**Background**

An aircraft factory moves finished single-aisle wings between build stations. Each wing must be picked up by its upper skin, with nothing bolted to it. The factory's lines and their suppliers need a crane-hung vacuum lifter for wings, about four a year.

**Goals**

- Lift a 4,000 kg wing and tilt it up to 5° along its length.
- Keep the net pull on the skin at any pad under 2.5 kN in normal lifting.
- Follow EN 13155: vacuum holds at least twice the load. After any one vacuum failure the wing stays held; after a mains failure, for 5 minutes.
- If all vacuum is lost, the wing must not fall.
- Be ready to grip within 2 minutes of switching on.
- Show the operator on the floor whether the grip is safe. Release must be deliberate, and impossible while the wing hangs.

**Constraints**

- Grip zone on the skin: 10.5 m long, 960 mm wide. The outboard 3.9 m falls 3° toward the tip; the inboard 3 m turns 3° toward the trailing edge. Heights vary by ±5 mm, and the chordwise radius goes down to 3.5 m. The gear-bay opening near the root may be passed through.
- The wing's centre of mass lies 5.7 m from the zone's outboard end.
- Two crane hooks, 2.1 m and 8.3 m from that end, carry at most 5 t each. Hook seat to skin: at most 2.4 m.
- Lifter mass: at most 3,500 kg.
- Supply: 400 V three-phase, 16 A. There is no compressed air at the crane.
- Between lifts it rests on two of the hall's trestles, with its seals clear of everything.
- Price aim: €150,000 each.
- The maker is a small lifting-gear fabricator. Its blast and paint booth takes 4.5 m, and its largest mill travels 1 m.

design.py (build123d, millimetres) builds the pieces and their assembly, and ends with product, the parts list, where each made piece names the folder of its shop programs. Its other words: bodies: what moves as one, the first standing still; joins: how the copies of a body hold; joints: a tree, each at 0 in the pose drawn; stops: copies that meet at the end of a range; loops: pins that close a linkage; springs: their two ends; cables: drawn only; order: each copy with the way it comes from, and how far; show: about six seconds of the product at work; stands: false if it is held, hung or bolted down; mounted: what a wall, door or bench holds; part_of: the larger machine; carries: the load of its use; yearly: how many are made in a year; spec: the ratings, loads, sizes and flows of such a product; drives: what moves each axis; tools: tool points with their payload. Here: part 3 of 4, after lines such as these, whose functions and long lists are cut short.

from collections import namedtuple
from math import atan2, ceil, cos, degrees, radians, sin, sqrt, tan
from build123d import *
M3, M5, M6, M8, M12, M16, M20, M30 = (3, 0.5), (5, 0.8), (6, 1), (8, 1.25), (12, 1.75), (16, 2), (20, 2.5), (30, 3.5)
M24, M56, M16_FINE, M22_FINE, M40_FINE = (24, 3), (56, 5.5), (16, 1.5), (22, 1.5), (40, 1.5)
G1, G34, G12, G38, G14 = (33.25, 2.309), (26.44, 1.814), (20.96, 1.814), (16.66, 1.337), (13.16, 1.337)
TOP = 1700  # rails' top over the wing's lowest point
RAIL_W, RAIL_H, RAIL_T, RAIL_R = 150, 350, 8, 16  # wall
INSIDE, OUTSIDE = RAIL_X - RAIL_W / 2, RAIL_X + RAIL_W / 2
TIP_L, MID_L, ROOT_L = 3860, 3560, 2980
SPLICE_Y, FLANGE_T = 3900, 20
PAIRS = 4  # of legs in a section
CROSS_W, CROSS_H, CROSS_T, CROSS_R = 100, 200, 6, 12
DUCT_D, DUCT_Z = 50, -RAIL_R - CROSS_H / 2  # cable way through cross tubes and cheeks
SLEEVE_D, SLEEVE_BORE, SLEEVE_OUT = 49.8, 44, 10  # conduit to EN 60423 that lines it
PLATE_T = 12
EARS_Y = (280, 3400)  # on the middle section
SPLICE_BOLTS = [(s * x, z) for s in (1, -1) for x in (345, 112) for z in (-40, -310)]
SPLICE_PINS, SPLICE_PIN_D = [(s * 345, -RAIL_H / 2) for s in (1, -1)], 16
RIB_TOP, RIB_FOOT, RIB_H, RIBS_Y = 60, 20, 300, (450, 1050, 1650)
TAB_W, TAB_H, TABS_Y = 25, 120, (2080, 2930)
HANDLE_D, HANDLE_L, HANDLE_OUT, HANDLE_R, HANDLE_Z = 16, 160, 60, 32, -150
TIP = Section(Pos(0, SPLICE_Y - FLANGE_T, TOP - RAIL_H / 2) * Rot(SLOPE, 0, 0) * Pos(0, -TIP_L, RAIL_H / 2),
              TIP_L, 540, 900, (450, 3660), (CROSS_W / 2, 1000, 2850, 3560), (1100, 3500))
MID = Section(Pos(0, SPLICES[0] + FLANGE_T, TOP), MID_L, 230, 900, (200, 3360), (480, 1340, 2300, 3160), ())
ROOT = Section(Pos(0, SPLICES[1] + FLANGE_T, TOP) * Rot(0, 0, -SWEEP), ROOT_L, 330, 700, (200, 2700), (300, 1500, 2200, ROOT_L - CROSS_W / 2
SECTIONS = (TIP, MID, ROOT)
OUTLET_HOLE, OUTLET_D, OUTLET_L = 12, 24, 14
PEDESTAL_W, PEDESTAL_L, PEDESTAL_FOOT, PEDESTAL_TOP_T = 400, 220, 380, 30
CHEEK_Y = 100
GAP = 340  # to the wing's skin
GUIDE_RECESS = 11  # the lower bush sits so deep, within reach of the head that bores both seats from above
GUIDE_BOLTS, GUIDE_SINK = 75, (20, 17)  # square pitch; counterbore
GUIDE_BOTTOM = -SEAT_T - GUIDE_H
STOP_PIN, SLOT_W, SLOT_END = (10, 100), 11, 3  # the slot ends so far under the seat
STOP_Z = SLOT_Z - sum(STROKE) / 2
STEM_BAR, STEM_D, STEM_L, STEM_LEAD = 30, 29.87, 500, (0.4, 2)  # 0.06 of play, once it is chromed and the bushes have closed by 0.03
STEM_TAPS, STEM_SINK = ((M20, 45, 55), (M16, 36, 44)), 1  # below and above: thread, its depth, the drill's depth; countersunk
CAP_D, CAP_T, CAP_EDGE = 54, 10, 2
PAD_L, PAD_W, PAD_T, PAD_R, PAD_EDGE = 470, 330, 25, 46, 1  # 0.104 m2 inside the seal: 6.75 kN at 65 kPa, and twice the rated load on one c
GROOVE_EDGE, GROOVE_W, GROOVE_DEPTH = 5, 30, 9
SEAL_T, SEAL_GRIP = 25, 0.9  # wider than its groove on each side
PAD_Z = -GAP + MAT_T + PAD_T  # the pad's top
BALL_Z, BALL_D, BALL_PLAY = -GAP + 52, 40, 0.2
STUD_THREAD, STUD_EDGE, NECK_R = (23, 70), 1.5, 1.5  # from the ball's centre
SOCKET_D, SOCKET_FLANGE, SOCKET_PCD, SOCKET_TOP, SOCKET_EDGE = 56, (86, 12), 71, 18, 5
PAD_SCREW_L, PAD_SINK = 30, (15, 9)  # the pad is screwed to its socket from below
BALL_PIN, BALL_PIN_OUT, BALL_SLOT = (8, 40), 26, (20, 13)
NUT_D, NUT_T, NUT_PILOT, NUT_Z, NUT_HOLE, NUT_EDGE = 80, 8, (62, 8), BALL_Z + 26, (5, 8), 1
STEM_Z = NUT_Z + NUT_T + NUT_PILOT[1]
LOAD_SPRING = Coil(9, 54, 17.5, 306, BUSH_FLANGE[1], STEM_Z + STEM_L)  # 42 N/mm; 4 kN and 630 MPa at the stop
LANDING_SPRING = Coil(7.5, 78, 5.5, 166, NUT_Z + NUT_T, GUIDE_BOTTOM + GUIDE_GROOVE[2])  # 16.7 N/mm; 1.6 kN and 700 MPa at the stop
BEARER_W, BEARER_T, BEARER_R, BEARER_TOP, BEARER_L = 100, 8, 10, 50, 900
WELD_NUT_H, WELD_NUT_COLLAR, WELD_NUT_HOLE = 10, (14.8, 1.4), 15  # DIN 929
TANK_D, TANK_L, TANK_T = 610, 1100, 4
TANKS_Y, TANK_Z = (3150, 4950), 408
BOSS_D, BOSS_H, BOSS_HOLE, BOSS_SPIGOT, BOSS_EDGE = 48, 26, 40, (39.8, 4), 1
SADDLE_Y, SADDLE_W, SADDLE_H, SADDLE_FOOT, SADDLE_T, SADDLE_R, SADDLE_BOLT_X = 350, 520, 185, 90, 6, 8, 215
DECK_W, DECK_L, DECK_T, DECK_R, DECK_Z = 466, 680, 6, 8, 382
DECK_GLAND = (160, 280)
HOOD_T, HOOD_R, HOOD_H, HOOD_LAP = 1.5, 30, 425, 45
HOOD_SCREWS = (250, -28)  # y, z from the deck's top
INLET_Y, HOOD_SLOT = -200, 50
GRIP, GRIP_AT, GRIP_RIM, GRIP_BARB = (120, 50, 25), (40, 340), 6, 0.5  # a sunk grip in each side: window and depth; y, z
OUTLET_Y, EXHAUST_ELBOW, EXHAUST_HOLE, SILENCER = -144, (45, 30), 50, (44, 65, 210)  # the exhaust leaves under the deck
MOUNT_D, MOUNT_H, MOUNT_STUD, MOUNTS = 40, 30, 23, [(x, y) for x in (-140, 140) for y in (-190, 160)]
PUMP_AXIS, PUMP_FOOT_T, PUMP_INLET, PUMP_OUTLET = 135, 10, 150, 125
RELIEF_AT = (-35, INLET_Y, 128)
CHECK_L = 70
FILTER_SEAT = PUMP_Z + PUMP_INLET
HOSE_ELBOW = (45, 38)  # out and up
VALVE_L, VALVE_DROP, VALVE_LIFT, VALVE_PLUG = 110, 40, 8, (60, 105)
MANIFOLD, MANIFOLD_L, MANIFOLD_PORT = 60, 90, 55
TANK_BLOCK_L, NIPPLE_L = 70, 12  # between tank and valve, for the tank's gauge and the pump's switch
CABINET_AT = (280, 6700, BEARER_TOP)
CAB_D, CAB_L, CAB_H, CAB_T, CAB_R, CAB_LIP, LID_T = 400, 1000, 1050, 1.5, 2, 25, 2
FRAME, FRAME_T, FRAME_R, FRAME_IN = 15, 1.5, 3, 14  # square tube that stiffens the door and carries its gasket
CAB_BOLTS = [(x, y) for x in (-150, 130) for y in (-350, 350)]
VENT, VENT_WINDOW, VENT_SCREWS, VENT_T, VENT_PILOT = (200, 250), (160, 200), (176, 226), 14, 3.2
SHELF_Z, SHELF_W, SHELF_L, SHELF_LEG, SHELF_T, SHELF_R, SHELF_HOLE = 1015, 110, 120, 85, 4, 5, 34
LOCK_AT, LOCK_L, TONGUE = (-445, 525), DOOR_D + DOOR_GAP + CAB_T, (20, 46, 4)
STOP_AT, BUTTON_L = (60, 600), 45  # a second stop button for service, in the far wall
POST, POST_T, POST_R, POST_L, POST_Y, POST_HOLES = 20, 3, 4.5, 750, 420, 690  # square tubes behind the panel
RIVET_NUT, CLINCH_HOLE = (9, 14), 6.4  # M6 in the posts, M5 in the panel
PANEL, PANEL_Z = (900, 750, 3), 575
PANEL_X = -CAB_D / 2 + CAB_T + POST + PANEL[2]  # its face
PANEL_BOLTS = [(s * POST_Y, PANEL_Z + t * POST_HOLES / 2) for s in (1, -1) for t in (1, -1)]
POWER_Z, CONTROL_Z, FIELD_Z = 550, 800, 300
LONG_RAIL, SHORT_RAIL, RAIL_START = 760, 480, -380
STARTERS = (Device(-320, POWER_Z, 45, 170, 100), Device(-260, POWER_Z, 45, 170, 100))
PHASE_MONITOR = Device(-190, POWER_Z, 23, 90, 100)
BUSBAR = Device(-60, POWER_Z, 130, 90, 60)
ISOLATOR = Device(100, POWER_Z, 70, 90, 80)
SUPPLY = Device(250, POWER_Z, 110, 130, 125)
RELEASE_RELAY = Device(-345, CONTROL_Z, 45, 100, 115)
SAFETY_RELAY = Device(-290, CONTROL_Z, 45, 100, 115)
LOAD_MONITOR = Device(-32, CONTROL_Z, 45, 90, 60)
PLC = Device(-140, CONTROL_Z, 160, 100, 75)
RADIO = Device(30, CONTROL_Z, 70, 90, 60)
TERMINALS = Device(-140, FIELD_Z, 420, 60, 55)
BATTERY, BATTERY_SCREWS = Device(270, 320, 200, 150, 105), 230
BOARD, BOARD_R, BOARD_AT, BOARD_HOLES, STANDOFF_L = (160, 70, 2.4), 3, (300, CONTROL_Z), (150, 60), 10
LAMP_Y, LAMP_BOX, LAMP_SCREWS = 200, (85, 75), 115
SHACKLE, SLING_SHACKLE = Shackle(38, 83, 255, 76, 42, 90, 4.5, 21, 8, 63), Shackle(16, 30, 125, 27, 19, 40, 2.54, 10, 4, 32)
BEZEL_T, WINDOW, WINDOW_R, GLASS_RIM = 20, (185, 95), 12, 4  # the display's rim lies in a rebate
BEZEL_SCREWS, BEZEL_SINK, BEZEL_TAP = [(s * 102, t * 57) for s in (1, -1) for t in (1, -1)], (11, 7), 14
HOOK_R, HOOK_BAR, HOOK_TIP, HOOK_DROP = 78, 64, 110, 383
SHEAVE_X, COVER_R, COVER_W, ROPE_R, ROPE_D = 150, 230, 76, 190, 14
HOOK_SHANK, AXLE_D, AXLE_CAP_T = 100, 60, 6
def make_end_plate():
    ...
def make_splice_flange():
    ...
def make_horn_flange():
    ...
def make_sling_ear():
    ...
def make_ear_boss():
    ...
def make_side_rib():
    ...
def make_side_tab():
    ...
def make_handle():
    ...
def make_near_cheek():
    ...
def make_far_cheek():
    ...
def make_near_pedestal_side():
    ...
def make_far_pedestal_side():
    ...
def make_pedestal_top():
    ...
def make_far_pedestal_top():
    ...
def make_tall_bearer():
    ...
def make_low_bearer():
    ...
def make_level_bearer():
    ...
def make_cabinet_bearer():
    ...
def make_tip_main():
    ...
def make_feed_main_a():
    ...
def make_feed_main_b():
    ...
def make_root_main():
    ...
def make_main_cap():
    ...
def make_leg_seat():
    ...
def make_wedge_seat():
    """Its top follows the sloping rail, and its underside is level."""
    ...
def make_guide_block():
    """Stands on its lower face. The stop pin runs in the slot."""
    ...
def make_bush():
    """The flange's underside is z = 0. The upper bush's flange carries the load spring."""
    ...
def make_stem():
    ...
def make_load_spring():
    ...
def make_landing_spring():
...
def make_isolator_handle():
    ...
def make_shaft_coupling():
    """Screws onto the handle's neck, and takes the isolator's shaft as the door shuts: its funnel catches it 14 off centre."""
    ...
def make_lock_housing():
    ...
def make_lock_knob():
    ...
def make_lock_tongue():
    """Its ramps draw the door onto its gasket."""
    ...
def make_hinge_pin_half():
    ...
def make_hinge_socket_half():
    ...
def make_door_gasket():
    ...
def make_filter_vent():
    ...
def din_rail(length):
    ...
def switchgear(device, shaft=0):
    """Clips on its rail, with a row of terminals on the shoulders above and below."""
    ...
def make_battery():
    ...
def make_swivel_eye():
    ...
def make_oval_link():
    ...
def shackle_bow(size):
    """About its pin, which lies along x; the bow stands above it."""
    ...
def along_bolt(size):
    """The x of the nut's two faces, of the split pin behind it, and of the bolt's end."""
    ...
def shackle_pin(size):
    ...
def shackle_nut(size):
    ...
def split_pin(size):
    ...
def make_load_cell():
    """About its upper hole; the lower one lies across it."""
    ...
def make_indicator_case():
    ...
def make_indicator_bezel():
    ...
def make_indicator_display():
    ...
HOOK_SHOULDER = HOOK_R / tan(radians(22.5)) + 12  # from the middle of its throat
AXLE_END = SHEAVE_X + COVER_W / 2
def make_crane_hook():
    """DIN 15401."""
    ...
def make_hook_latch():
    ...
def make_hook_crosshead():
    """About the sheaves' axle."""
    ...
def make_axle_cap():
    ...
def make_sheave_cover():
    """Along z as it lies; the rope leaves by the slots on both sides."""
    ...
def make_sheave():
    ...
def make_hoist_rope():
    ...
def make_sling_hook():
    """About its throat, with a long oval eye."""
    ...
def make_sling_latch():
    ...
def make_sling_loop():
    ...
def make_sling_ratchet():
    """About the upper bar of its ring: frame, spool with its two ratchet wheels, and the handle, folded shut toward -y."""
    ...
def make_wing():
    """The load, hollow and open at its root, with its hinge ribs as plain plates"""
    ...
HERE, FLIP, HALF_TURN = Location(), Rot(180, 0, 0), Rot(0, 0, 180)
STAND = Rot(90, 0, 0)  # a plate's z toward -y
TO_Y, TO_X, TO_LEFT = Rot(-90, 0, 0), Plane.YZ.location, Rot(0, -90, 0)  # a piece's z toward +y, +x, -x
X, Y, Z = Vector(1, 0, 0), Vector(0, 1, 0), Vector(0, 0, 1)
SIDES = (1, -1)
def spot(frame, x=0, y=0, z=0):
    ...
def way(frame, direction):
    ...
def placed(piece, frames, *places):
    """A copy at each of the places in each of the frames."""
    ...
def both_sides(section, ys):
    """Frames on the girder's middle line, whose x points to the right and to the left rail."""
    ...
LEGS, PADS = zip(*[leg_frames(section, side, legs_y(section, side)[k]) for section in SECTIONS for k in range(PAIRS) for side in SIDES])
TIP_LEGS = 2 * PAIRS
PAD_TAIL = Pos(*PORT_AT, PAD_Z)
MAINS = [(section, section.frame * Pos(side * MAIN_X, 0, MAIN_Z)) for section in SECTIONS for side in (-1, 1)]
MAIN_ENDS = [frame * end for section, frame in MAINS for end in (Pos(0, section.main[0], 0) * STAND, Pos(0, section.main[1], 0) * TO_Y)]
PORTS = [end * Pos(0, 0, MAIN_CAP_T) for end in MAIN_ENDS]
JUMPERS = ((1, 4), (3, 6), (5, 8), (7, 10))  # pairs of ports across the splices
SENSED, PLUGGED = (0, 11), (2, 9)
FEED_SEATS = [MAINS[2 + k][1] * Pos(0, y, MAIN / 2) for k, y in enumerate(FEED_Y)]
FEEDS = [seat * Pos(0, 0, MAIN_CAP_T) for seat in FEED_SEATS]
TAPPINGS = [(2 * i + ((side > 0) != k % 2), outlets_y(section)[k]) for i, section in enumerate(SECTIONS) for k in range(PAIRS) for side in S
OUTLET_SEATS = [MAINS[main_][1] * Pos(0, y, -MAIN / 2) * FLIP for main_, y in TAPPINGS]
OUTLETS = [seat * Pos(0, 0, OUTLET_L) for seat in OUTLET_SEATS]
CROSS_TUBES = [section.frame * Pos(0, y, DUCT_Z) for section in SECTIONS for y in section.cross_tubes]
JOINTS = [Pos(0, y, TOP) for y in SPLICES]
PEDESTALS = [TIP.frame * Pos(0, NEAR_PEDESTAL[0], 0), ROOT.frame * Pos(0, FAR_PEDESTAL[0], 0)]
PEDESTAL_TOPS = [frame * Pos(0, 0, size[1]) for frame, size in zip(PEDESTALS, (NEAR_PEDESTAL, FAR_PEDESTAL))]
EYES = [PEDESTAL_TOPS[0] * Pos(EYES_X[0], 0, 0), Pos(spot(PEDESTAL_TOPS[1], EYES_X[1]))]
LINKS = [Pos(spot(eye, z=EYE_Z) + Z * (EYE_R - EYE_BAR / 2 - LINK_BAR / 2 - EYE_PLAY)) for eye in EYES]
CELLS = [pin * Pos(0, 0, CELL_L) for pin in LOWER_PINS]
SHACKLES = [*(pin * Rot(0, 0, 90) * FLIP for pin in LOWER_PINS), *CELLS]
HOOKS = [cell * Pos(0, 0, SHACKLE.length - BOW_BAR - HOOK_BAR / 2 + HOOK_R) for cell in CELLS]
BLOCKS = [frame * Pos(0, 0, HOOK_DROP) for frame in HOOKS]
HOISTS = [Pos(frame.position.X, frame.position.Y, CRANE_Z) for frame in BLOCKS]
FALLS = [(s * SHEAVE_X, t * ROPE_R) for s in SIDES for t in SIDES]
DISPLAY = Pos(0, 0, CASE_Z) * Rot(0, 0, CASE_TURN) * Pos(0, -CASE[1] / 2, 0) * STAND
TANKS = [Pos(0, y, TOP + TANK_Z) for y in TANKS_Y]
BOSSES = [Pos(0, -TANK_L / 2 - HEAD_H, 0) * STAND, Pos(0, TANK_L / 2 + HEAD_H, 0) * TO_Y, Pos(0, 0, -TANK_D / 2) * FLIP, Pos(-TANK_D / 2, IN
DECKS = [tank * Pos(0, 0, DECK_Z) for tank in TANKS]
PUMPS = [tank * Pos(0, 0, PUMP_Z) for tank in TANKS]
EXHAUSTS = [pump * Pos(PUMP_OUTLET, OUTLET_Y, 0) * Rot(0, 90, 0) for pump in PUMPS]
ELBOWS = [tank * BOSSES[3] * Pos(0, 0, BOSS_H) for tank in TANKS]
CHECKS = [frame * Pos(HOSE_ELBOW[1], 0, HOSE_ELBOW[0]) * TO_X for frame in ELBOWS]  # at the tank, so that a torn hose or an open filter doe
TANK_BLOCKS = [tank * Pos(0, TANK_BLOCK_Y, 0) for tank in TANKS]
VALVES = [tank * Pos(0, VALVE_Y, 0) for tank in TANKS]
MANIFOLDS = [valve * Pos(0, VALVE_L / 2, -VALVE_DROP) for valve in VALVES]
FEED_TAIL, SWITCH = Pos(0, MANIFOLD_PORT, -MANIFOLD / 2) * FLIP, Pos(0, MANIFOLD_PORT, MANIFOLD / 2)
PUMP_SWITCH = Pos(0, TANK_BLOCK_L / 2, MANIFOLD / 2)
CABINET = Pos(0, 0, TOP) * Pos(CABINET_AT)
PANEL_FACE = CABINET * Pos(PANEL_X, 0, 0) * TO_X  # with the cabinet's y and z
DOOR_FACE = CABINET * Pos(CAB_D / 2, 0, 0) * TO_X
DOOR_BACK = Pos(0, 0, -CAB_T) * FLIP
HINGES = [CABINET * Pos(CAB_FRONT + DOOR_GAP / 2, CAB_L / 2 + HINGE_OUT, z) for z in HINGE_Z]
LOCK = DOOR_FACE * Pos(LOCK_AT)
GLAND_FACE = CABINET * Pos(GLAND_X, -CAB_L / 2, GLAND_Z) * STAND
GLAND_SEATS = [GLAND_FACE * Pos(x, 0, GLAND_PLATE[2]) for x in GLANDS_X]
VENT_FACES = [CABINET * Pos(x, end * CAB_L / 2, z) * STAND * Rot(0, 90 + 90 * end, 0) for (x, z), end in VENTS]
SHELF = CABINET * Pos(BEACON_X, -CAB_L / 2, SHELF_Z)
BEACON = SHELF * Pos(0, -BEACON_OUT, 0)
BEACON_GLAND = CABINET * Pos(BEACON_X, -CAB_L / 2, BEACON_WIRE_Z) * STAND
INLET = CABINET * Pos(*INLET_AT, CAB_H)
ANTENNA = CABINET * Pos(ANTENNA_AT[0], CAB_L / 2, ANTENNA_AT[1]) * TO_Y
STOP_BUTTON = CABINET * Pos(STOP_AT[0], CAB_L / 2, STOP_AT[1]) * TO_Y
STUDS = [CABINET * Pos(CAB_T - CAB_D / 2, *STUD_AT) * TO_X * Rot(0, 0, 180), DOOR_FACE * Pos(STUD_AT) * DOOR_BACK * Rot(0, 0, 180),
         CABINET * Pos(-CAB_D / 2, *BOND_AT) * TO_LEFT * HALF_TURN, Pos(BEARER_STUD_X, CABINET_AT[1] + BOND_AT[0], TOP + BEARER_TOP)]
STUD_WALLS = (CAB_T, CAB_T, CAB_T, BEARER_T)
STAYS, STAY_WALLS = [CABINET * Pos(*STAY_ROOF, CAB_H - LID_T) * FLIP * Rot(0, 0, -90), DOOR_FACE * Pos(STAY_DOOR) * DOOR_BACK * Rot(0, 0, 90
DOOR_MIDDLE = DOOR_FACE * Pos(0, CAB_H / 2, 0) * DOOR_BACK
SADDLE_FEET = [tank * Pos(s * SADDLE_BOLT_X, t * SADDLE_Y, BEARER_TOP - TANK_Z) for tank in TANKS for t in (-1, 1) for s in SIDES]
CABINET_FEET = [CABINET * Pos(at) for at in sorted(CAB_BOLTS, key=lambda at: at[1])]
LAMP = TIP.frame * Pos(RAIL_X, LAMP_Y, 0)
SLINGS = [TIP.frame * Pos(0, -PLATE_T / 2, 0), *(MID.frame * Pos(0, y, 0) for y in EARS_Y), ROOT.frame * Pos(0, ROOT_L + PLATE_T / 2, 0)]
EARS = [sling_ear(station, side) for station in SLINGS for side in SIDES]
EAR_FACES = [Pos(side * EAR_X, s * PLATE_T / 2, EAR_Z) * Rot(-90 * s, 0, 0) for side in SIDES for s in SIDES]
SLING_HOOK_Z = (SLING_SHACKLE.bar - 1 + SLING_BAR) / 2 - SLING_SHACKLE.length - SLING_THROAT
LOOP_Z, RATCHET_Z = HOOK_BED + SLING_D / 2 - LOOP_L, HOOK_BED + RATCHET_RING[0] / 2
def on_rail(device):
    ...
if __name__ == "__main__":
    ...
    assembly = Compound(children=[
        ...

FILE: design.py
        *placed(washer(SLEEVE_BORE, SLEEVE_D, CROSS_W + 2 * SLEEVE_OUT), CROSS_TUBES[1:-1], Pos(0, CROSS_W / 2 + SLEEVE_OUT, 0) * STAND),  # Duct sleeve
        *placed(washer(SLEEVE_BORE, SLEEVE_D, 2 * (CHEEK_Y + SLEEVE_OUT)), PEDESTALS, Pos(0, CHEEK_Y + SLEEVE_OUT, DUCT_Z) * STAND),  # Pedestal sleeve
        *placed(make_end_plate(), [TIP.frame, ROOT.frame * Pos(0, ROOT_L + PLATE_T, 0)], STAND),  # End plate
        *placed(make_splice_flange(), [JOINTS[0], JOINTS[1], JOINTS[1] * Pos(0, FLANGE_T, 0)], STAND),  # Splice flange
        JOINTS[0] * Pos(0, FLANGE_T, 0) * STAND * make_horn_flange(),  # Horn flange-1
        *placed(spring_pin(SPLICE_PIN_D, 2 * FLANGE_T), JOINTS, *[Pos(x, FLANGE_T, z) * STAND for x, z in SPLICE_PINS]),  # Splice pin
        *placed(hex_bolt(M20, 65), JOINTS, *[Pos(x, -FLANGE_T, z) * STAND for x, z in SPLICE_BOLTS]),  # Splice bolt
        *placed(washer(21, 37, 3), JOINTS, *[Pos(x, FLANGE_T, z) * TO_Y for x, z in SPLICE_BOLTS]),  # Splice washer
        *placed(hex_nut(M20, 30, 18), JOINTS, *[Pos(x, FLANGE_T + 3, z) * TO_Y for x, z in SPLICE_BOLTS]),  # Splice nut
        *placed(make_sling_ear(), both_sides(MID, EARS_Y), Pos(0, PLATE_T / 2, 0) * STAND),  # Sling ear
        *placed(make_ear_boss(), SLINGS, *EAR_FACES),  # Ear boss
        *placed(make_side_tab(), both_sides(TIP, TABS_Y), Pos(OUTSIDE, PLATE_T / 2, -RAIL_R) * STAND),  # Side tab
        *placed(make_side_rib(), both_sides(ROOT, RIBS_Y), Pos(OUTSIDE, PLATE_T / 2, -RAIL_R) * STAND),  # Side rib
        *placed(make_handle(), both_sides(TIP, TIP.handles) + both_sides(ROOT, ROOT.handles), Pos(OUTSIDE, 0, HANDLE_Z)),  # Handle
        *placed(make_near_cheek(), PEDESTALS[:1], *[turn * Pos(0, CHEEK_Y, 0) * STAND for turn in (HALF_TURN, HERE)]),  # Near cheek
        *placed(make_far_cheek(), PEDESTALS[1:], *[turn * Pos(0, CHEEK_Y, 0) * STAND for turn in (HALF_TURN, HERE)]),  # Far cheek
        *placed(make_near_pedestal_side(), PEDESTALS[:1], *[turn * Pos(PEDESTAL_W / 2 - PLATE_T, 0, 0) * TO_X for turn in (HERE, HALF_TURN)]),  # Near pedestal side
        *placed(make_far_pedestal_side(), PEDESTALS[1:], *[turn * Pos(PEDESTAL_W / 2 - PLATE_T, 0, 0) * TO_X for turn in (HERE, HALF_TURN)]),  # Far pedestal side
        PEDESTAL_TOPS[0] * make_pedestal_top(),  # Pedestal top-1
        PEDESTAL_TOPS[1] * make_far_pedestal_top(),  # Far pedestal top-1
        Pos(0, TANKS_Y[0] - SADDLE_Y, TOP + BEARER_TOP) * make_tall_bearer(),  # Tall bearer-1
        Pos(0, TANKS_Y[0] + SADDLE_Y, TOP + BEARER_TOP) * make_low_bearer(),  # Low bearer-1
        *placed(make_level_bearer(), [Pos(0, TANKS_Y[1] + y, TOP + BEARER_TOP) for y in (-SADDLE_Y, SADDLE_Y)]),  # Level bearer
        *placed(make_cabinet_bearer(), [Pos(0, CABINET_AT[1] + y, TOP + BEARER_TOP) for _, y in CAB_BOLTS[:2]]),  # Cabinet bearer
        *placed(make_weld_nut(), SADDLE_FEET + CABINET_FEET, Pos(0, 0, -BEARER_T) * FLIP),  # Weld nut
        *placed(make_tip_main(), [frame for _, frame in MAINS[:2]]),  # Tip main
        MAINS[2][1] * make_feed_main_a(),  # Feed main A-1
        MAINS[3][1] * make_feed_main_b(),  # Feed main B-1
        *placed(make_root_main(), [frame for _, frame in MAINS[4:]]),  # Root main
        *placed(make_main_cap(), MAIN_ENDS + FEED_SEATS),  # Main cap
        *placed(make_main_tail(), [PORTS[k] for pair in JUMPERS for k in pair] + FEEDS),  # Main tail
        *placed(make_transducer(), [PORTS[k] for k in SENSED]),  # Transducer
        *placed(make_main_plug(), [PORTS[k] for k in PLUGGED]),  # Main plug
        *placed(washer(G38[0], OUTLET_D, OUTLET_L), OUTLET_SEATS),  # Outlet socket
        *placed(make_drop_tail(), OUTLETS),  # Drop tail

        *placed(make_wedge_seat(), [Pos(frame.position) for frame in LEGS[:TIP_LEGS]]),  # Wedge seat
        *placed(make_leg_seat(), LEGS[TIP_LEGS:]),  # Leg seat
        *placed(make_guide_block(), LEGS, Pos(0, 0, GUIDE_BOTTOM)),  # Guide block
        *placed(make_bush(), LEGS, HERE, Pos(0, 0, GUIDE_BOTTOM + GUIDE_RECESS) * FLIP),  # Bush
        *placed(cap_screw(M12, 140), LEGS, *[Pos(0, 0, GUIDE_BOTTOM + GUIDE_SINK[1]) * at * FLIP for at in GridLocations(GUIDE_BOLTS, GUIDE_BOLTS, 2, 2)]),  # Guide bolt
        *placed(make_stem(), LEGS, Pos(0, 0, STEM_Z)),  # Stem
        *placed(spring_pin(*STOP_PIN), LEGS, Pos(0, STOP_PIN[1] / 2, STOP_Z) * STAND),  # Stop pin
        *placed(make_load_spring(), LEGS, Pos(0, 0, LOAD_SPRING.foot)),  # Load spring
        *placed(make_spring_cap(), LEGS, Pos(0, 0, LOAD_SPRING.head)),  # Spring cap
        *placed(hex_bolt(M16, 40), LEGS, Pos(0, 0, LOAD_SPRING.head + CAP_T)),  # Cap bolt
        *placed(make_landing_spring(), LEGS, Pos(0, 0, LANDING_SPRING.foot)),  # Landing spring
        *placed(make_spring_nut(), LEGS, Pos(0, 0, NUT_Z)),  # Spring nut
        *placed(make_ball_stud(), LEGS, Pos(0, 0, BALL_Z)),  # Ball stud
        *placed(spring_pin(*BALL_PIN), LEGS, Pos(0, -BALL_PIN_OUT, BALL_Z) * TO_Y),  # Ball pin
        *placed(make_ball_socket(), PADS, Pos(0, 0, BALL_Z)),  # Ball socket
        *placed(make_thrust_cup(), PADS, Pos(0, 0, BALL_Z)),  # Thrust cup
        *placed(cap_screw(M8, PAD_SCREW_L), PADS, *[Pos(0, 0, PAD_Z - PAD_T + PAD_SINK[1]) * at * FLIP for at in PolarLocations(SOCKET_PCD / 2, 4, 45)]),  # Socket screw
        *placed(make_pad_plate(), PADS, Pos(0, 0, PAD_Z - PAD_T)),  # Pad plate
        *placed(make_pad_seal(), PADS, Pos(0, 0, PAD_Z - PAD_T + GROOVE_DEPTH - SEAL_T)),  # Pad seal
        *placed(make_pad_mat(), PADS, Pos(0, 0, -GAP)),  # Pad mat
        *placed(make_pad_tail(), PADS, PAD_TAIL),  # Pad tail

        *placed(make_tank_shell(), TANKS),  # Tank shell
        *placed(make_tank_head(), TANKS, Pos(0, -TANK_L / 2, 0) * STAND, Pos(0, TANK_L / 2, 0) * TO_Y),  # Tank head
        *placed(make_tank_boss(), TANKS, *BOSSES),  # Tank boss
        *placed(make_tank_plug(), TANKS, BOSSES[0] * Pos(0, 0, BOSS_H), BOSSES[2] * Pos(0, 0, BOSS_H)),  # Tank plug
        *placed(make_hose_elbow(), ELBOWS),  # Hose elbow
        *placed(make_check_valve(), CHECKS),  # Check valve
        *placed(make_pump_tail(), CHECKS, Pos(0, 0, CHECK_L)),  # Pump tail
        *placed(make_saddle(), TANKS, *[turn * Pos(0, -SADDLE_Y, BEARER_TOP - TANK_Z) for turn in (HERE, HALF_TURN)]),  # Saddle
        *placed(washer(13, 24, 2.5), SADDLE_FEET, Pos(0, 0, SADDLE_T)),  # Saddle washer
        *placed(hex_bolt(M12, 30), SADDLE_FEET, Pos(0, 0, SADDLE_T + 2.5)),  # Saddle bolt
        *placed(make_pump_deck(), DECKS),  # Pump deck
        *placed(make_rubber_mount(), DECKS, *map(Pos, MOUNTS)),  # Rubber mount
        *placed(lock_nut(M8, 13, 6.8, 9.2), DECKS, *[Pos(*at, -DECK_T) * FLIP for at in MOUNTS]),  # Mount nut
        *placed(cap_screw(M8, 20), DECKS, *[Pos(*at, MOUNT_H + PUMP_FOOT_T) for at in MOUNTS]),  # Pump screw
        *placed(make_pump_casing(), PUMPS),  # Pump casing
        *placed(make_pump_motor(), PUMPS),  # Pump motor
        *placed(make_motor_stator(), PUMPS),  # Motor stator
        *placed(make_pump_rotor(), PUMPS),  # Pump rotor
        *placed(make_exhaust_elbow(), EXHAUSTS),  # Exhaust elbow
        *placed(make_silencer(), EXHAUSTS, Pos(EXHAUST_ELBOW[1], 0, EXHAUST_ELBOW[0]) * TO_X),  # Silencer
        *placed(make_relief_valve(), PUMPS, Pos(RELIEF_AT) * TO_LEFT),  # Relief valve
        *placed(make_inlet_filter(), TANKS, Pos(0, INLET_Y, FILTER_SEAT)),  # Inlet filter
        *placed(make_hood(), DECKS),  # Hood
        *placed(make_hood_front(), DECKS, HALF_TURN * Pos(0, DECK_L / 2, 0) * STAND),  # Hood front
        *placed(make_hood_back(), DECKS, Pos(0, DECK_L / 2, 0) * STAND),  # Hood back
        *placed(make_fan_duct(), PUMPS, Pos(0, DECK_L / 2 - HOOD_T, 0) * STAND),  # Fan duct
        *placed(make_hood_grip(), DECKS, *[Pos(s * (DECK_W / 2 + HOOD_T), *GRIP_AT) * turn * TO_X for s, turn in zip(SIDES, (HERE, HALF_TURN))]),  # Hood grip
        *placed(round_head(6, 8, 10.5, 3.3), DECKS, *[turn * Pos(DECK_W / 2 + HOOD_T, s * HOOD_SCREWS[0], HOOD_SCREWS[1]) * TO_X for turn in (HERE, HALF_TURN) for s in SIDES]),  # Hood screw
        *placed(make_tank_nipple(), TANKS, BOSSES[1] * Pos(0, 0, BOSS_H)),  # Tank nipple
        *placed(make_tank_manifold(), TANK_BLOCKS),  # Tank manifold
        *placed(make_vacuum_switch(), TANK_BLOCKS, PUMP_SWITCH),  # Pump switch
        *placed(make_gauge(), TANK_BLOCKS, Pos(MANIFOLD / 2, TANK_BLOCK_L / 2, 0) * TO_X),  # Tank gauge
        *placed(make_valve_body(), VALVES),  # Valve body
        *placed(make_valve_poppet(), VALVES),  # Valve poppet
        *placed(make_manifold(), MANIFOLDS),  # Manifold
        *placed(make_feed_tail(), MANIFOLDS, FEED_TAIL),  # Feed tail
        *placed(make_vacuum_switch(), MANIFOLDS, SWITCH),  # Vacuum switch
        *placed(make_gauge(), MANIFOLDS, Pos(MANIFOLD / 2, MANIFOLD_PORT, 0) * TO_X),  # Gauge

        CABINET * make_cabinet_body(),  # Cabinet body-1
        CABINET * make_cabinet_floor(),  # Cabinet floor-1
        CABINET * Pos(0, 0, CAB_H) * make_cabinet_roof(),  # Cabinet roof-1
        *placed(washer(13, 24, 2.5), CABINET_FEET, Pos(0, 0, LID_T)),  # Cabinet washer
        *placed(hex_bolt(M12, 25), CABINET_FEET, Pos(0, 0, LID_T + 2.5)),  # Cabinet bolt

        CABINET * Pos(CAB_D / 2, 0, 0) * make_door(),  # Door-1
        *placed(make_door_upright(), [DOOR_MIDDLE], *[Pos(s * (CAB_L / 2 - FRAME_IN), 0, FRAME / 2) for s in SIDES]),  # Door upright
        *placed(make_door_crossbar(), [DOOR_MIDDLE], *[Pos(0, s * (CAB_H / 2 - FRAME_IN), FRAME / 2) * Rot(0, 0, 90) for s in SIDES]),  # Door crossbar
        DOOR_MIDDLE * Pos(0, 0, FRAME) * make_door_gasket(),  # Door gasket-1
        *placed(make_hinge_pin_half(), HINGES),  # Hinge pin half
        *placed(make_hinge_socket_half(), HINGES),  # Hinge socket half
        LOCK * make_lock_housing(),  # Lock housing-1
        LOCK * make_lock_knob(),  # Lock knob-1
        LOCK * Pos(0, 0, -LOCK_L - TONGUE[2]) * HALF_TURN * make_lock_tongue(),  # Lock tongue-1
        LOCK * Pos(0, 0, -LOCK_L - TONGUE[2]) * FLIP * washer(6.4, 12, 1.6),  # Lock washer-1
        LOCK * Pos(0, 0, -LOCK_L - TONGUE[2] - 1.6) * FLIP * cap_screw(M6, 12),  # Lock screw-1
        *placed(hex_nut(M22_FINE, 27, 6), [LOCK * DOOR_BACK, ANTENNA * DOOR_BACK, BEACON * Pos(0, 0, -SHELF_T) * FLIP, STOP_BUTTON * DOOR_BACK]),  # Panel nut
        STOP_BUTTON * make_stop_button(),  # Stop button-1
        DOOR_FACE * Pos(ISOLATOR.y, ISOLATOR.z) * make_isolator_handle(),  # Isolator handle-1
        DOOR_FACE * Pos(ISOLATOR.y, ISOLATOR.z) * DOOR_BACK * make_shaft_coupling(),  # Shaft coupling-1
        GLAND_FACE * make_gland_plate(),  # Gland plate-1
        *placed(make_gland(), [*GLAND_SEATS, BEACON_GLAND, *(deck * Pos(DECK_GLAND) for deck in DECKS)]),  # Gland
        BEACON_GLAND * DOOR_BACK * hex_nut(M16_FINE, 22, 5),  # Gland nut-1
        *placed(make_filter_vent(), VENT_FACES),  # Filter vent
        *placed(round_head(4.2, 22, 8, 3.5, 3.4), VENT_FACES, *[Pos(0, 0, VENT_T) * at for at in GridLocations(*VENT_SCREWS, 2, 2)]),  # Vent screw
        SHELF * make_beacon_shelf(),  # Beacon shelf-1
        BEACON * make_beacon_base(),  # Beacon base-1
        BEACON * make_beacon_lens(),  # Green lamp-1
        INLET * make_supply_inlet(),  # Supply inlet-1
        INLET * make_supply_connector(),  # Supply connector-1
        INLET * Pos(0, 0, -LID_T) * FLIP * hex_nut(M40_FINE, 50, 7),  # Inlet nut-1
        ANTENNA * make_antenna(),  # Antenna-1
        *placed(clinch_stud(), [frame * Pos(0, 0, -wall) for frame, wall in zip(STUDS, STUD_WALLS)]),  # Earth stud
        *placed(ring_eye(), STUDS),  # Earth lug
        *placed(hex_nut(M6, 10, 5.2), STUDS, Pos(0, 0, 1)),  # Earth nut
        *placed(clinch_stud(), [frame * Pos(0, 0, -wall) for frame, wall in zip(STAYS, STAY_WALLS)]),  # Stay stud
        *placed(ring_eye(), STAYS),  # Stay eye
        *placed(lock_nut(M6, 10, 5.2, 7), STAYS, Pos(0, 0, 1)),  # Stay nut
        *placed(make_panel_post(), [PANEL_FACE], *[Pos(s * POST_Y, PANEL_Z, -PANEL[2] - POST / 2) for s in SIDES]),  # Panel post
        PANEL_FACE * make_mounting_panel(),  # Mounting panel-1
        *placed(washer(M6[0], *RIVET_NUT), [PANEL_FACE], *[Pos(*at, -PANEL[2]) * FLIP for at in PANEL_BOLTS]),  # Rivet nut
        *placed(cap_screw(M6, 16), [PANEL_FACE], *map(Pos, PANEL_BOLTS)),  # Panel bolt
        *placed(make_clinch_nut(), [PANEL_FACE], *[Pos(*at, -PANEL[2]) * FLIP for at in din_screws() + battery_screws()]),  # Clinch nut
        PANEL_FACE * Pos(RAIL_START, POWER_Z) * din_rail(LONG_RAIL),  # Long DIN rail-1
        *placed(din_rail(SHORT_RAIL), [PANEL_FACE], Pos(RAIL_START, CONTROL_Z), Pos(RAIL_START, FIELD_Z)),  # Short DIN rail
        *placed(round_head(5, 8, 9.5, 3.7), [PANEL_FACE], *[Pos(*at, 1) for at in din_screws()], *[Pos(*at, 2) for at in battery_screws()]),  # Panel screw
        *placed(switchgear(STARTERS[0]), on_rail(STARTERS[0]) + on_rail(STARTERS[1])),  # Motor starter
        *placed(switchgear(PHASE_MONITOR), on_rail(PHASE_MONITOR)),  # Phase monitor
        *placed(switchgear(BUSBAR), on_rail(BUSBAR)),  # Mains terminals
        *placed(switchgear(ISOLATOR, shaft=CAB_D / 2 - PANEL_X - 20), on_rail(ISOLATOR)),  # Isolator
        *placed(switchgear(SUPPLY), on_rail(SUPPLY)),  # Power supply
        *placed(switchgear(SAFETY_RELAY), on_rail(SAFETY_RELAY)),  # Safety relay
        *placed(switchgear(RELEASE_RELAY), on_rail(RELEASE_RELAY)),  # Release relay
        *placed(switchgear(LOAD_MONITOR), on_rail(LOAD_MONITOR)),  # Load monitor
        *placed(switchgear(PLC), on_rail(PLC)),  # PLC
        *placed(switchgear(RADIO), on_rail(RADIO)),  # Radio receiver
        *placed(switchgear(TERMINALS), on_rail(TERMINALS)),  # Field terminals
        *placed(make_battery(), on_rail(BATTERY)),  # Battery
        *placed(make_board_standoff(), [PANEL_FACE], *map(Pos, board_screws())),  # Board standoff
        PANEL_FACE * Pos(*BOARD_AT, STANDOFF_L) * make_alarm_board(),  # Alarm board-1
        *placed(round_head(3, 6, 5.6, 2.4), [PANEL_FACE], *[Pos(*at, STANDOFF_L + BOARD[2]) for at in board_screws()]),  # Board screw
        LAMP * make_lamp_box(),  # Sounder-1
        LAMP * make_red_lens(),  # Red lamp-1
        *placed(cap_screw(M6, 12), [LAMP], *[Pos(0, s * LAMP_SCREWS / 2, 4) for s in SIDES]),  # Lamp screw

        *placed(make_swivel_eye(), EYES),  # Swivel eye
        *placed(make_oval_link(), LINKS),  # Oval link
        *placed(shackle_bow(SHACKLE), SHACKLES),  # Shackle bow
        *placed(shackle_pin(SHACKLE), SHACKLES),  # Shackle pin
        *placed(shackle_nut(SHACKLE), SHACKLES),  # Shackle nut
        *placed(split_pin(SHACKLE), SHACKLES),  # Shackle split pin
        *placed(make_load_cell(), CELLS),  # Load cell
        *placed(make_indicator_case(), CELLS),  # Indicator case
        *placed(make_indicator_bezel(), CELLS, DISPLAY),  # Indicator bezel
        *placed(make_indicator_display(), CELLS, DISPLAY),  # Indicator display
        *placed(cap_screw(M6, 25), CELLS, *[DISPLAY * Pos(*at, BEZEL_T - BEZEL_SINK[1]) for at in BEZEL_SCREWS]),  # Bezel screw
        *placed(make_crane_hook(), HOOKS),  # Crane hook
        *placed(make_hook_latch(), HOOKS),  # Hook latch
        *placed(make_hook_crosshead(), BLOCKS),  # Hook crosshead
        *placed(make_sheave_cover(), BLOCKS, *[Pos(s * SHEAVE_X, 0, 0) * TO_X for s in SIDES]),  # Sheave cover
        *placed(make_sheave(), BLOCKS, *[Pos(s * SHEAVE_X, 0, 0) * TO_X for s in SIDES]),  # Sheave
        *placed(make_axle_cap(), BLOCKS, Pos(AXLE_END, 0, 0) * TO_X, Pos(-AXLE_END, 0, 0) * TO_LEFT),  # Axle cap
        *placed(make_hoist_rope(), HOISTS, *map(Pos, FALLS)),  # Hoist rope
        *placed(shackle_bow(SLING_SHACKLE), EARS, FLIP),  # Sling shackle
        *placed(shackle_pin(SLING_SHACKLE), EARS, FLIP),  # Sling pin
        *placed(shackle_nut(SLING_SHACKLE), EARS, FLIP),  # Sling nut
        *placed(split_pin(SLING_SHACKLE), EARS, FLIP),  # Sling split pin
        *placed(make_sling_hook(), EARS, Pos(0, 0, SLING_HOOK_Z)),  # Sling hook
        *placed(make_sling_latch(), EARS, Pos(0, 0, SLING_HOOK_Z)),  # Sling latch
        *placed(make_sling_loop(), EARS[::2], Pos(0, 0, LOOP_Z)),  # Sling loop
        *placed(make_sling_ratchet(), EARS[1::2], Pos(0, 0, RATCHET_Z)),  # Sling ratchet
        make_wing(),  # Wing-1
    ])


# ======== The product ========

S355, S235, DC01, ALUMINIUM, BRONZE = "structural steel S355", "mild steel S235", "steel DC01", "aluminium 6061-T6", "phosphor bronze"
YELLOW, BLACK, HOOD_GREY, CABINET_GREY, RED = "#e3bf3c paint", "#101012 paint", "#24272d paint", "#a5a49c paint", "#b3261a paint"


def made(material, finish, *names, **more):
    return {name: {"folder": name.lower().replace(" ", "_"), "material": material, "finish": finish, **more} for name in names}


def bought(what, material, finish, grams, *threads, **more):
    return {"bought": what, "material": material, "finish": finish, "grams": grams, **({"threads": list(threads)} if threads else {}), **more}


def male(thread, start, end):
    return {"male": True, "d": thread[0], "pitch": thread[1], "from": start, "to": end}


def female(thread, start, end):
    return {**male(thread, start, end), "male": False}


def neck(thread, reach=14):
    """A male thread below z = 0."""
    return male(thread, (0, 0, 0), (0, 0, -reach))


def elbow_thread(thread, out, aside):
    return female(thread, (aside, 0, out), (aside - 16, 0, out))


def shackle_thread(size, kind):
    """The thread of a shackle's bolt, or of its nut."""
    seat, back, _, end = along_bolt(size)
    return kind((size.pin, size.pitch), (seat, 0, 0), (end if kind is male else back, 0, 0))


PUMP = "dry rotary vane vacuum pump 40 m3/h with motor 400 V 1.1 kW 1420 rpm"
VALVE = "3/2 solenoid poppet valve G1, 24 V 12 W, open to the tank when unpowered"
LIFTING_POINT, BOW_SHACKLE = "swivel lifting point M30 5 t with oval link", "safety bow shackle 17 t with bolt, nut and split pin"
INDICATOR, HOOK_BLOCK = "radio load indicator 10 t with its own cells", "crane hook block 8 t, four falls"
SLING_TACKLE, SLING_BOW = "ratchet safety sling, webbing 75, LC 40 kN, with two latched eye hooks 3.15 t", "safety bow shackle 3.25 t with bolt, nut and split pin, long reach, jaw 27"
HINGE, CAM_LOCK = "weld-on lift-off hinge 80 with stop", "quarter-turn lock with wing knob"
BEACON_LAMP, WARNING_LAMP = "green LED beacon 24 V 5 W", "red LED lamp and sounder, fed apart, 24 V 6 W"
PLUG_PAIR, MAIN_SWITCH = "inlet and connector IEC 60309, five pins, 400 V 16 A, with bayonet ring and cord clamp", "door-coupled isolator 400 V 25 A, four poles"

PIECES = {
    **made(S355, YELLOW, "Tip rail right", "Tip rail left", "Middle rail right", "Middle rail left", "Root rail right", "Root rail left", "Cross tube",
           "End plate", "Splice flange", "Horn flange", "Sling ear", "Side tab", "Side rib", "Near cheek", "Far cheek", "Near pedestal side",
           "Far pedestal side", "Pedestal top", "Far pedestal top", "Leg seat", "Wedge seat", "Ear boss"),
    **made(S235, YELLOW, "Tall bearer", "Low bearer", "Level bearer", "Cabinet bearer", "Tip main", "Feed main A", "Feed main B", "Root main", "Main cap"),
    **made("stainless steel 304", "stainless steel", "Handle"),
    **made(ALUMINIUM, YELLOW, "Guide block"),
    **made(ALUMINIUM, "#b8692a paint", "Pad plate"),
    **made(ALUMINIUM, "aluminium", "Manifold", "Tank manifold"),
    **made(BRONZE, "bronze", "Bush", "Ball socket"),
    **made("alloy steel 42CrMo4", "chrome", "Stem", threads=[female(M20, (0, 0, 0), (0, 0, STEM_TAPS[0][1])), female(M16, (0, 0, STEM_L), (0, 0, STEM_L - STEM_TAPS[1][1]))]),
    **made("alloy steel 42CrMo4", "zinc steel", "Ball stud", threads=[male(M20, (0, 0, STUD_THREAD[1]), (0, 0, STUD_THREAD[0]))]),
    **made("steel C45", "zinc steel", "Spring nut", threads=[female(M20, (0, 0, 0), (0, 0, NUT_T + NUT_PILOT[1]))]),
    **made("steel C45", "zinc steel", "Spring cap"),
    **made("spring steel", "#7a4028 paint", "Load spring", "Landing spring"),
    **made("acetal (POM)", "white plastic", "Thrust cup"),
    **made("foam", "black rubber", "Pad seal"),  # soft closed-cell EPDM sponge, ASTM D1056 2A1, 25 kPa at a quarter of squeeze
    **made("rubber EPDM", "black rubber", "Pad mat"),
    **made(S235, BLACK, "Tank shell", "Tank head", "Tank boss", "Saddle", "Pump deck", "Hood front"),
    **made(DC01, HOOD_GREY, "Hood", "Hood back"),
    **made(S235, HOOD_GREY, "Fan duct"),
    **made(DC01, CABINET_GREY, "Cabinet body", "Cabinet floor", "Cabinet roof", "Door"),
    **made(S235, CABINET_GREY, "Gland plate", "Panel post", "Door upright", "Door crossbar", "Beacon shelf"),
    **made("galvanised steel DX51D", "zinc steel", "Mounting panel"),
    **made("FR4", "green", "Alarm board"),
    **{name: {"bought": size} for name, size in {
        "Splice bolt": "ISO4017 M20x65", "Splice washer": "ISO7089 M20", "Splice nut": "ISO4032 M20",
        "Guide bolt": "ISO4762 M12x140", "Cap bolt": "ISO4017 M16x40", "Saddle washer": "ISO7089 M12", "Saddle bolt": "ISO4017 M12x30",
        "Pump screw": "ISO4762 M8x20", "Mount nut": "ISO7040 M8", "Hood screw": "ISO7380 M6x8", "Stay stud": "STUD M6x16", "Stay nut": "ISO7040 M6",
        "Cabinet washer": "ISO7089 M12", "Cabinet bolt": "ISO4017 M12x25", "Lock washer": "ISO7089 M6", "Lock screw": "ISO4762 M6x12",
        "Gland": "GLAND M16", "Vent screw": "TAPPING 4.2x22", "Earth nut": "ISO4032 M6", "Earth stud": "STUD M6x16", "Panel bolt": "ISO4762 M6x16",
        "Panel screw": "ISO7045 M5x8", "Clinch nut": "CLINCH M5", "Board screw": "ISO7045 M3x6", "Lamp screw": "ISO4762 M6x12", "Bezel screw": "ISO4762 M6x25"}.items()},
    "Splice pin": bought("slotted spring pin ISO 8752, 16 x 40", "spring steel", "blackened steel", 37),
    "Stop pin": bought("slotted spring pin ISO 8752, 10 x 100", "spring steel", "blackened steel", 38),
    "Ball pin": bought("slotted spring pin ISO 8752, 8 x 40", "spring steel", "blackened steel", 9),
    "Socket screw": bought("sealing socket head screw M8 x 30, with an O-ring under its head", "steel", "zinc steel", 17, neck(M8, PAD_SCREW_L)),
    "Hood grip": bought("snap-in recessed grip 120 x 50", "PA6", "black plastic", 40),
    "Weld nut": bought("hexagon weld nut DIN 929, M12, bare", "mild steel", YELLOW, 14, female(M12, (0, 0, -WELD_NUT_COLLAR[1]), (0, 0, WELD_NUT_H))),
    "Rivet nut": bought("flush rivet nut M6, 9 x 14", "steel", "zinc steel", 4, female(M6, (0, 0, 6), (0, 0, RIVET_NUT[1]))),
    "Outlet socket": bought("weld socket G3/8, 14 long", "mild steel", YELLOW, 26, female(G38, (0, 0, 0), (0, 0, OUTLET_L))),
    "Duct sleeve": bought("PVC conduit 50, cut 120 long", "PVC", "grey plastic", 75),
    "Pedestal sleeve": bought("PVC conduit 50, cut 220 long", "PVC", "grey plastic", 135),
    "Stay eye": bought("swaged eye M6 for 3 mm wire rope", "stainless steel", "stainless steel", 4),
    "Drop tail": bought("barbed tail G3/8 with worm-drive clip, for 12 mm hose", "brass", "brass", 90, neck(G38, 12)),
    "Pad tail": bought("barbed tail G1/2 with worm-drive clip, for 12 mm hose", "brass", "brass", 110, neck(G12)),
    "Main tail": bought("barbed tail G3/4 with worm-drive clip, for 25 mm hose", "steel", "zinc steel", 300, neck(G34)),
    "Feed tail": bought("barbed tail G1 with worm-drive clip, for 25 mm hose", "steel", "zinc steel", 330, neck(G1)),
    "Pump tail": bought("barbed tail G1 with worm-drive clip, for 32 mm hose", "steel", "zinc steel", 400, neck(G1)),
    "Hose elbow": bought("elbow G1, male and female", "steel", "zinc steel", 450, neck(G1), elbow_thread(G1, *HOSE_ELBOW)),
    "Exhaust elbow": bought("elbow G3/4, male and female", "steel", "zinc steel", 330, neck(G34), elbow_thread(G34, *EXHAUST_ELBOW)),
    "Tank nipple": bought("hexagon double nipple G1", "steel", "zinc steel", 190, neck(G1), male(G1, (0, 0, NIPPLE_L), (0, 0, NIPPLE_L + 14))),
    "Main plug": bought("hexagon plug G3/4", "steel", "zinc steel", 120, neck(G34)),
    "Tank plug": bought("hexagon plug G1", "steel", "zinc steel", 210, neck(G1)),
    "Check valve": bought("vacuum check valve G1", "brass", "brass", 560, neck(G1), female(G1, (0, 0, CHECK_L), (0, 0, CHECK_L - 18))),
    "Relief valve": bought("vacuum relief valve G3/8, 88 kPa", "brass", "chrome", 220, neck(G38, 10)),
    "Silencer": bought("exhaust silencer G3/4 on a pipe, 210 long", "aluminium", "aluminium", 350, neck(G34)),
    "Inlet filter": bought("vacuum inlet filter G1 with paper cartridge, barbed tail and clip", "steel", HOOD_GREY, 3000, neck(G1)),
    **{name: bought("vacuum gauge 100, G1/4 back entry", "stainless steel", "white paint", 500, neck(G14, 12)) for name in ("Gauge", "Tank gauge")},
    "Vacuum switch": bought("vacuum switch G1/4, 24 V, shut from 65 kPa", "stainless steel", "stainless steel", 200, neck(G14, 12)),
    "Pump switch": bought("vacuum switch G1/4, 24 V, opens at 75 kPa and shuts at 70", "stainless steel", "stainless steel", 200, neck(G14, 12)),
    "Transducer": bought("vacuum transducer G3/4, 24 V, 4-20 mA", "stainless steel", "stainless steel", 220, neck(G34)),
    "Valve body": bought(VALVE, "aluminium", "dark grey paint", 2900, *[male(G1, (0, s * VALVE_L / 2, z), (0, s * (VALVE_L / 2 + 14), z)) for s, z in ((-1, 0), (1, -VALVE_DROP))]),
    "Valve poppet": bought(VALVE, "stainless steel", "stainless steel", 300),
    "Pump casing": bought(PUMP, "cast iron", "dark grey paint", 22000, female(G1, (0, INLET_Y, PUMP_INLET), (0, INLET_Y, PUMP_INLET - 15)),
                          female(G34, (PUMP_OUTLET, OUTLET_Y, 0), (PUMP_OUTLET - 20, OUTLET_Y, 0)), female(G38, RELIEF_AT, Vector(RELIEF_AT) + X * 14)),
    "Pump motor": bought(PUMP, "aluminium", "grey paint", 5000),
    "Motor stator": bought(PUMP, "steel", "copper", 7000),
    "Pump rotor": bought(PUMP, "steel", "steel", 11000),
    "Rubber mount": bought("rubber mount 40 x 30, M8 stud and socket", "rubber NR", "black rubber", 70, neck(M8, MOUNT_STUD), female(M8, (0, 0, MOUNT_H), (0, 0, MOUNT_H - 13))),
    "Gland nut": bought("lock nut M16 x 1.5", "brass", "chrome", 8, female(M16_FINE, (0, 0, 0), (0, 0, 5))),
    "Door gasket": bought("soft foam strip 10 x 8, 50 N a metre, joined", "foam", "black rubber", 40),
    "Hinge pin half": bought(HINGE, "mild steel", CABINET_GREY, 90),
    "Hinge socket half": bought(HINGE, "mild steel", CABINET_GREY, 50),
    "Lock housing": bought(CAM_LOCK, "zinc", "black plastic", 40, neck(M22_FINE, 20)),
    "Lock knob": bought(CAM_LOCK, "zinc", "black plastic", 60, female(M6, (0, 0, -LOCK_L - TONGUE[2]), (0, 0, 11 - LOCK_L))),
    "Lock tongue": bought("cam 46 with ramps, for a quarter-turn lock", "steel", "zinc steel", 25),
    "Panel nut": bought("lock nut M22 x 1.5", "brass", "chrome", 12, female(M22_FINE, (0, 0, 0), (0, 0, 6))),
    "Inlet nut": bought("lock nut M40 x 1.5", "brass", "chrome", 50, female(M40_FINE, (0, 0, 0), (0, 0, 7))),
    "Stop button": bought("emergency stop button 22, latching, two poles, 24 V 2 A", "PA6", "red plastic", 55, neck(M22_FINE, BUTTON_L)),
    "Isolator handle": bought(MAIN_SWITCH, "PA6", "light grey plastic", 90, neck(M22_FINE, 12)),
    "Shaft coupling": bought(MAIN_SWITCH, "PA6", "black plastic", 25, female(M22_FINE, (0, 0, 0), (0, 0, 13))),
    "Isolator": bought(MAIN_SWITCH, "PA6", "grey plastic", 500),
    "Filter vent": bought("filter vent 200 x 250", "ABS", "#a5a49c plastic", 400),
    "Beacon base": bought(BEACON_LAMP, "PC", "black plastic", 250, neck(M22_FINE, 12)),
    "Green lamp": bought(BEACON_LAMP, "PC", "#20e070 plastic", 300),
    "Sounder": bought(WARNING_LAMP, "PC", "white plastic", 350),
    "Red lamp": bought(WARNING_LAMP, "PC", "#a02818 plastic", 120),
    "Supply inlet": bought(PLUG_PAIR, "PA6", "light grey plastic", 280, neck(M40_FINE)),
    "Supply connector": bought(PLUG_PAIR, "PA6", "light grey plastic", 350),
    "Antenna": bought("puck antenna 433 MHz", "ABS", "black plastic", 50, neck(M22_FINE, 12)),
    "Earth lug": bought("ring terminal M6", "copper", "tin", 3),
    "Long DIN rail": bought("top-hat rail 35 x 7.5, 760 long", "steel", "zinc steel", 280),
    "Short DIN rail": bought("top-hat rail 35 x 7.5, 480 long", "steel", "zinc steel", 180),
    "Motor starter": bought("motor starter with breaker and overload, 400 V 2.6 A, coil 24 V", "PA6", "dark grey plastic", 650),
    "Phase monitor": bought("phase monitor relay 400 V", "PA6", "light grey plastic", 140),
    "Mains terminals": bought("fused distribution terminals 400 V 16 A with earth bar", "PA6", "grey plastic", 450),
    "Power supply": bought("power supply with charger, 400 V to 24 V 5 A", "aluminium", "aluminium", 1300),
    "Safety relay": bought("safety relay 24 V, two channels", "PA6", "yellow plastic", 300),
    "Release relay": bought("two-hand safety relay 24 V, ISO 13849 category 3, with 2 s delay", "PA6", "yellow plastic", 320),
    "Load monitor": bought("receiver for two radio load indicators 24 V, with force-guided contacts", "PC", "grey plastic", 200),
    "PLC": bought("compact PLC 24 V with analogue inputs", "PC", "#3d5a6c plastic", 550),
    "Radio receiver": bought("safety radio remote control 24 V, ISO 13849 PL d, with two-channel stop and release contacts", "PC", "orange plastic", 220),
    "Field terminals": bought("terminal strip, 70 ways, with 24 V fuses", "PA6", "grey plastic", 900),
    "Battery": bought("sealed lead battery module 24 V 7 Ah with fuse", "ABS", "black plastic", 5800),
    "Board standoff": bought("hexagon spacer M3 x 10, male and female", "brass", "brass", 2, neck(M3, 6), female(M3, (0, 0, STANDOFF_L), (0, 0, STANDOFF_L - 7))),
    "Swivel eye": bought(LIFTING_POINT, "steel", "zinc steel", 4400, neck(M30, PEDESTAL_TOP_T + 5)),
    "Oval link": bought(LIFTING_POINT, "steel", "#c8445c paint", 5800),
    "Shackle bow": bought(BOW_SHACKLE, "steel", "zinc steel", 7500),
    "Shackle pin": bought(BOW_SHACKLE, "steel", "zinc steel", 2570, shackle_thread(SHACKLE, male)),
    "Shackle nut": bought(BOW_SHACKLE, "steel", "zinc steel", 265, shackle_thread(SHACKLE, female)),
    "Shackle split pin": bought(BOW_SHACKLE, "steel", "zinc steel", 28),
    "Load cell": bought(INDICATOR, "aluminium", "dark grey paint", 20000),
    "Indicator case": bought(INDICATOR, "aluminium", "#c0402a paint", 4500, *[female(M6, spot(DISPLAY, *at), spot(DISPLAY, *at, -BEZEL_TAP)) for at in BEZEL_SCREWS]),
    "Indicator bezel": bought(INDICATOR, "aluminium", "#dcd2c8 paint", 600),
    "Indicator display": bought(INDICATOR, "PC", "#ff2a50 plastic", 200),
    "Crane hook": bought(HOOK_BLOCK, "steel", "steel", 15000, male(M56, (0, 0, HOOK_SHOULDER), (0, 0, HOOK_SHOULDER + HOOK_SHANK))),
    "Hook latch": bought(HOOK_BLOCK, "steel", "zinc steel", 150),
    "Hook crosshead": bought(HOOK_BLOCK, "steel", "dark grey paint", 24000, female(M56, (0, 0, HOOK_SHOULDER - HOOK_DROP), (0, 0, HOOK_SHOULDER - HOOK_DROP + 125)),
                             *[female(M24, (s * AXLE_END, 0, 0), (s * (AXLE_END - 50), 0, 0)) for s in SIDES]),
    "Axle cap": bought(HOOK_BLOCK, "steel", "dark grey paint", 350, neck(M24, 40)),
    "Sheave cover": bought(HOOK_BLOCK, "steel", "#d9a23a paint", 5000),
    "Sheave": bought(HOOK_BLOCK, "cast iron", "blackened steel", 12000),
    "Hoist rope": bought("wire rope 14, where the crane's hoist holds it", "steel", "blackened steel", 160),
    "Sling shackle": bought(SLING_BOW, "steel", "zinc steel", 600),
    "Sling pin": bought(SLING_BOW, "steel", "zinc steel", 220, shackle_thread(SLING_SHACKLE, male)),
    "Sling nut": bought(SLING_BOW, "steel", "zinc steel", 26, shackle_thread(SLING_SHACKLE, female)),
    "Sling split pin": bought(SLING_BOW, "steel", "zinc steel", 4),
    "Sling hook": bought(SLING_TACKLE, "steel", RED, 2000),
    "Sling latch": bought(SLING_TACKLE, "steel", "zinc steel", 12),
    "Sling ratchet": bought(SLING_TACKLE, "steel", "zinc steel", 2600),
    "Sling loop": bought(SLING_TACKLE, "fabric", "#d6cbb4 fabric", 150),  # the sling's own bight in the hook
    "Wing": bought("airliner wing", "aluminium", "aluminium", 3100000, prop=True),
}


# ---- Order of assembly. Each step names what its pieces are joined to. Welds are MAG fillets; sheet and tanks are TIG welded.
# Pipe threads are set with sealant, which also lets elbows and valves be turned to their place. Every screw and ball stud
# without a lock nut is set with medium threadlocker. Both are left out of the joins

JOINS = []


def nth(piece, k, each=1):
    """The k-th set of copies of a piece, counted from 0."""
    return [f"{piece}-{k * each + n + 1}" for n in range(each)]


def one_each(k, *pieces):
    return [copy for piece in pieces for copy in nth(piece, k)]


def put(copies, source=None, travel=0, **joined):
    JOINS.extend([copy, other, how] for how, others in joined.items() for copy in copies for other in others)
    return {"put": copies, **({"from": source, "travel": travel} if source else {})}


def moved(copies, *path):
    return {"put": copies, "path": path}


def group(name, steps, source=None, travel=0):
    return [{"group": name, "steps": steps}, put(["@" + name], source, travel)]


def axes(frame):
    return [way(frame, axis) for axis in (X, Y, Z)]


def outward(piece, frames, travel, first=0, **joined):
    """Each copy comes in along the z of its frame."""
    return [put(nth(piece, first + k), way(frame, Z), travel, **joined) for k, frame in enumerate(frames)]


def on_both_rails(piece, first, pairs, rails, x, travel):
    return [put([f"{piece}-{first + 2 * k + side + 1}" for k in range(pairs)], x * SIDES[side], travel, weld=[rails[side]]) for side in (0, 1)]


def ladder(i, name, mains, ends):
    """Rails, cross tubes, vacuum mains, end plates and leg seats of a section."""
    x, y, z = axes(SECTIONS[i].frame)
    rails, tubes = [f"{name} rail right-1", f"{name} rail left-1"], nth("Cross tube", i, len(TIP.cross_tubes))
    start, end = SECTIONS[i].main
    carriers = [tube for tube, at in zip(tubes, SECTIONS[i].cross_tubes) if start < at < end]
    steps = [put(rails[:1]), put(tubes, -x, 100, weld=rails[:1]), put(rails[1:], -x, 100, weld=tubes)]
    for k, tube in enumerate(mains):
        caps = nth("Main cap", 2 * i + k, 2)
        sockets = [f"Outlet socket-{n + 1}" for n, (main_, _) in enumerate(TAPPINGS) if main_ == 2 * i + k]
        steps += group(tube.lower(), [put([tube]), put(caps[:1], -y, 30, weld=[tube]), put(caps[1:], y, 30, weld=[tube]), put(sockets, -z, 20, weld=[tube])], -z, 200)
        JOINS.extend([tube, carrier, "weld"] for carrier in carriers)
    steps += [put([plate], along * y, 100, weld=rails) for plate, along in zip(ends, (-1, 1))]
    seats = nth("Leg seat", i - 1, 2 * PAIRS) if i else nth("Wedge seat", 0, TIP_LEGS)
    steps += [put(seats[side::2], -z, 50, weld=[rails[side]]) for side in (0, 1)]
    return steps, rails, x, z


def ear_bosses(k, ears):
    y = way(SLINGS[k], Y)
    return [put(nth("Ear boss", 4 * k + 2 * n + face), s * y, 20, weld=[ear]) for n, ear in enumerate(ears) for face, s in enumerate(SIDES)]


def pedestal(top, name, rails, z):
    cheeks, sides = nth(f"{name} cheek", 0, 2), nth(f"{name} pedestal side", 0, 2)
    return [put(cheeks, z, 300, weld=rails), *[put([side], z, 250, weld=[rail_, *cheeks]) for side, rail_ in zip(sides, rails)],
            put([top], z, 50, weld=cheeks + sides)]


def with_nuts(first, bearers, rails, z):
    """The nuts go under each bearer before it is welded on."""
    steps = []
    for k, name in enumerate(bearers, first):
        studs = [put(["Earth stud-4"], -Z, 30, press=[name])] if name == "Cabinet bearer-1" else []
        steps += group(name.lower(), [put([name]), put(nth("Weld nut", k, 2), -Z, 30, weld=[name]), *studs], z, 100)
        JOINS.extend([name, rail_, "weld"] for rail_ in rails)
    return steps
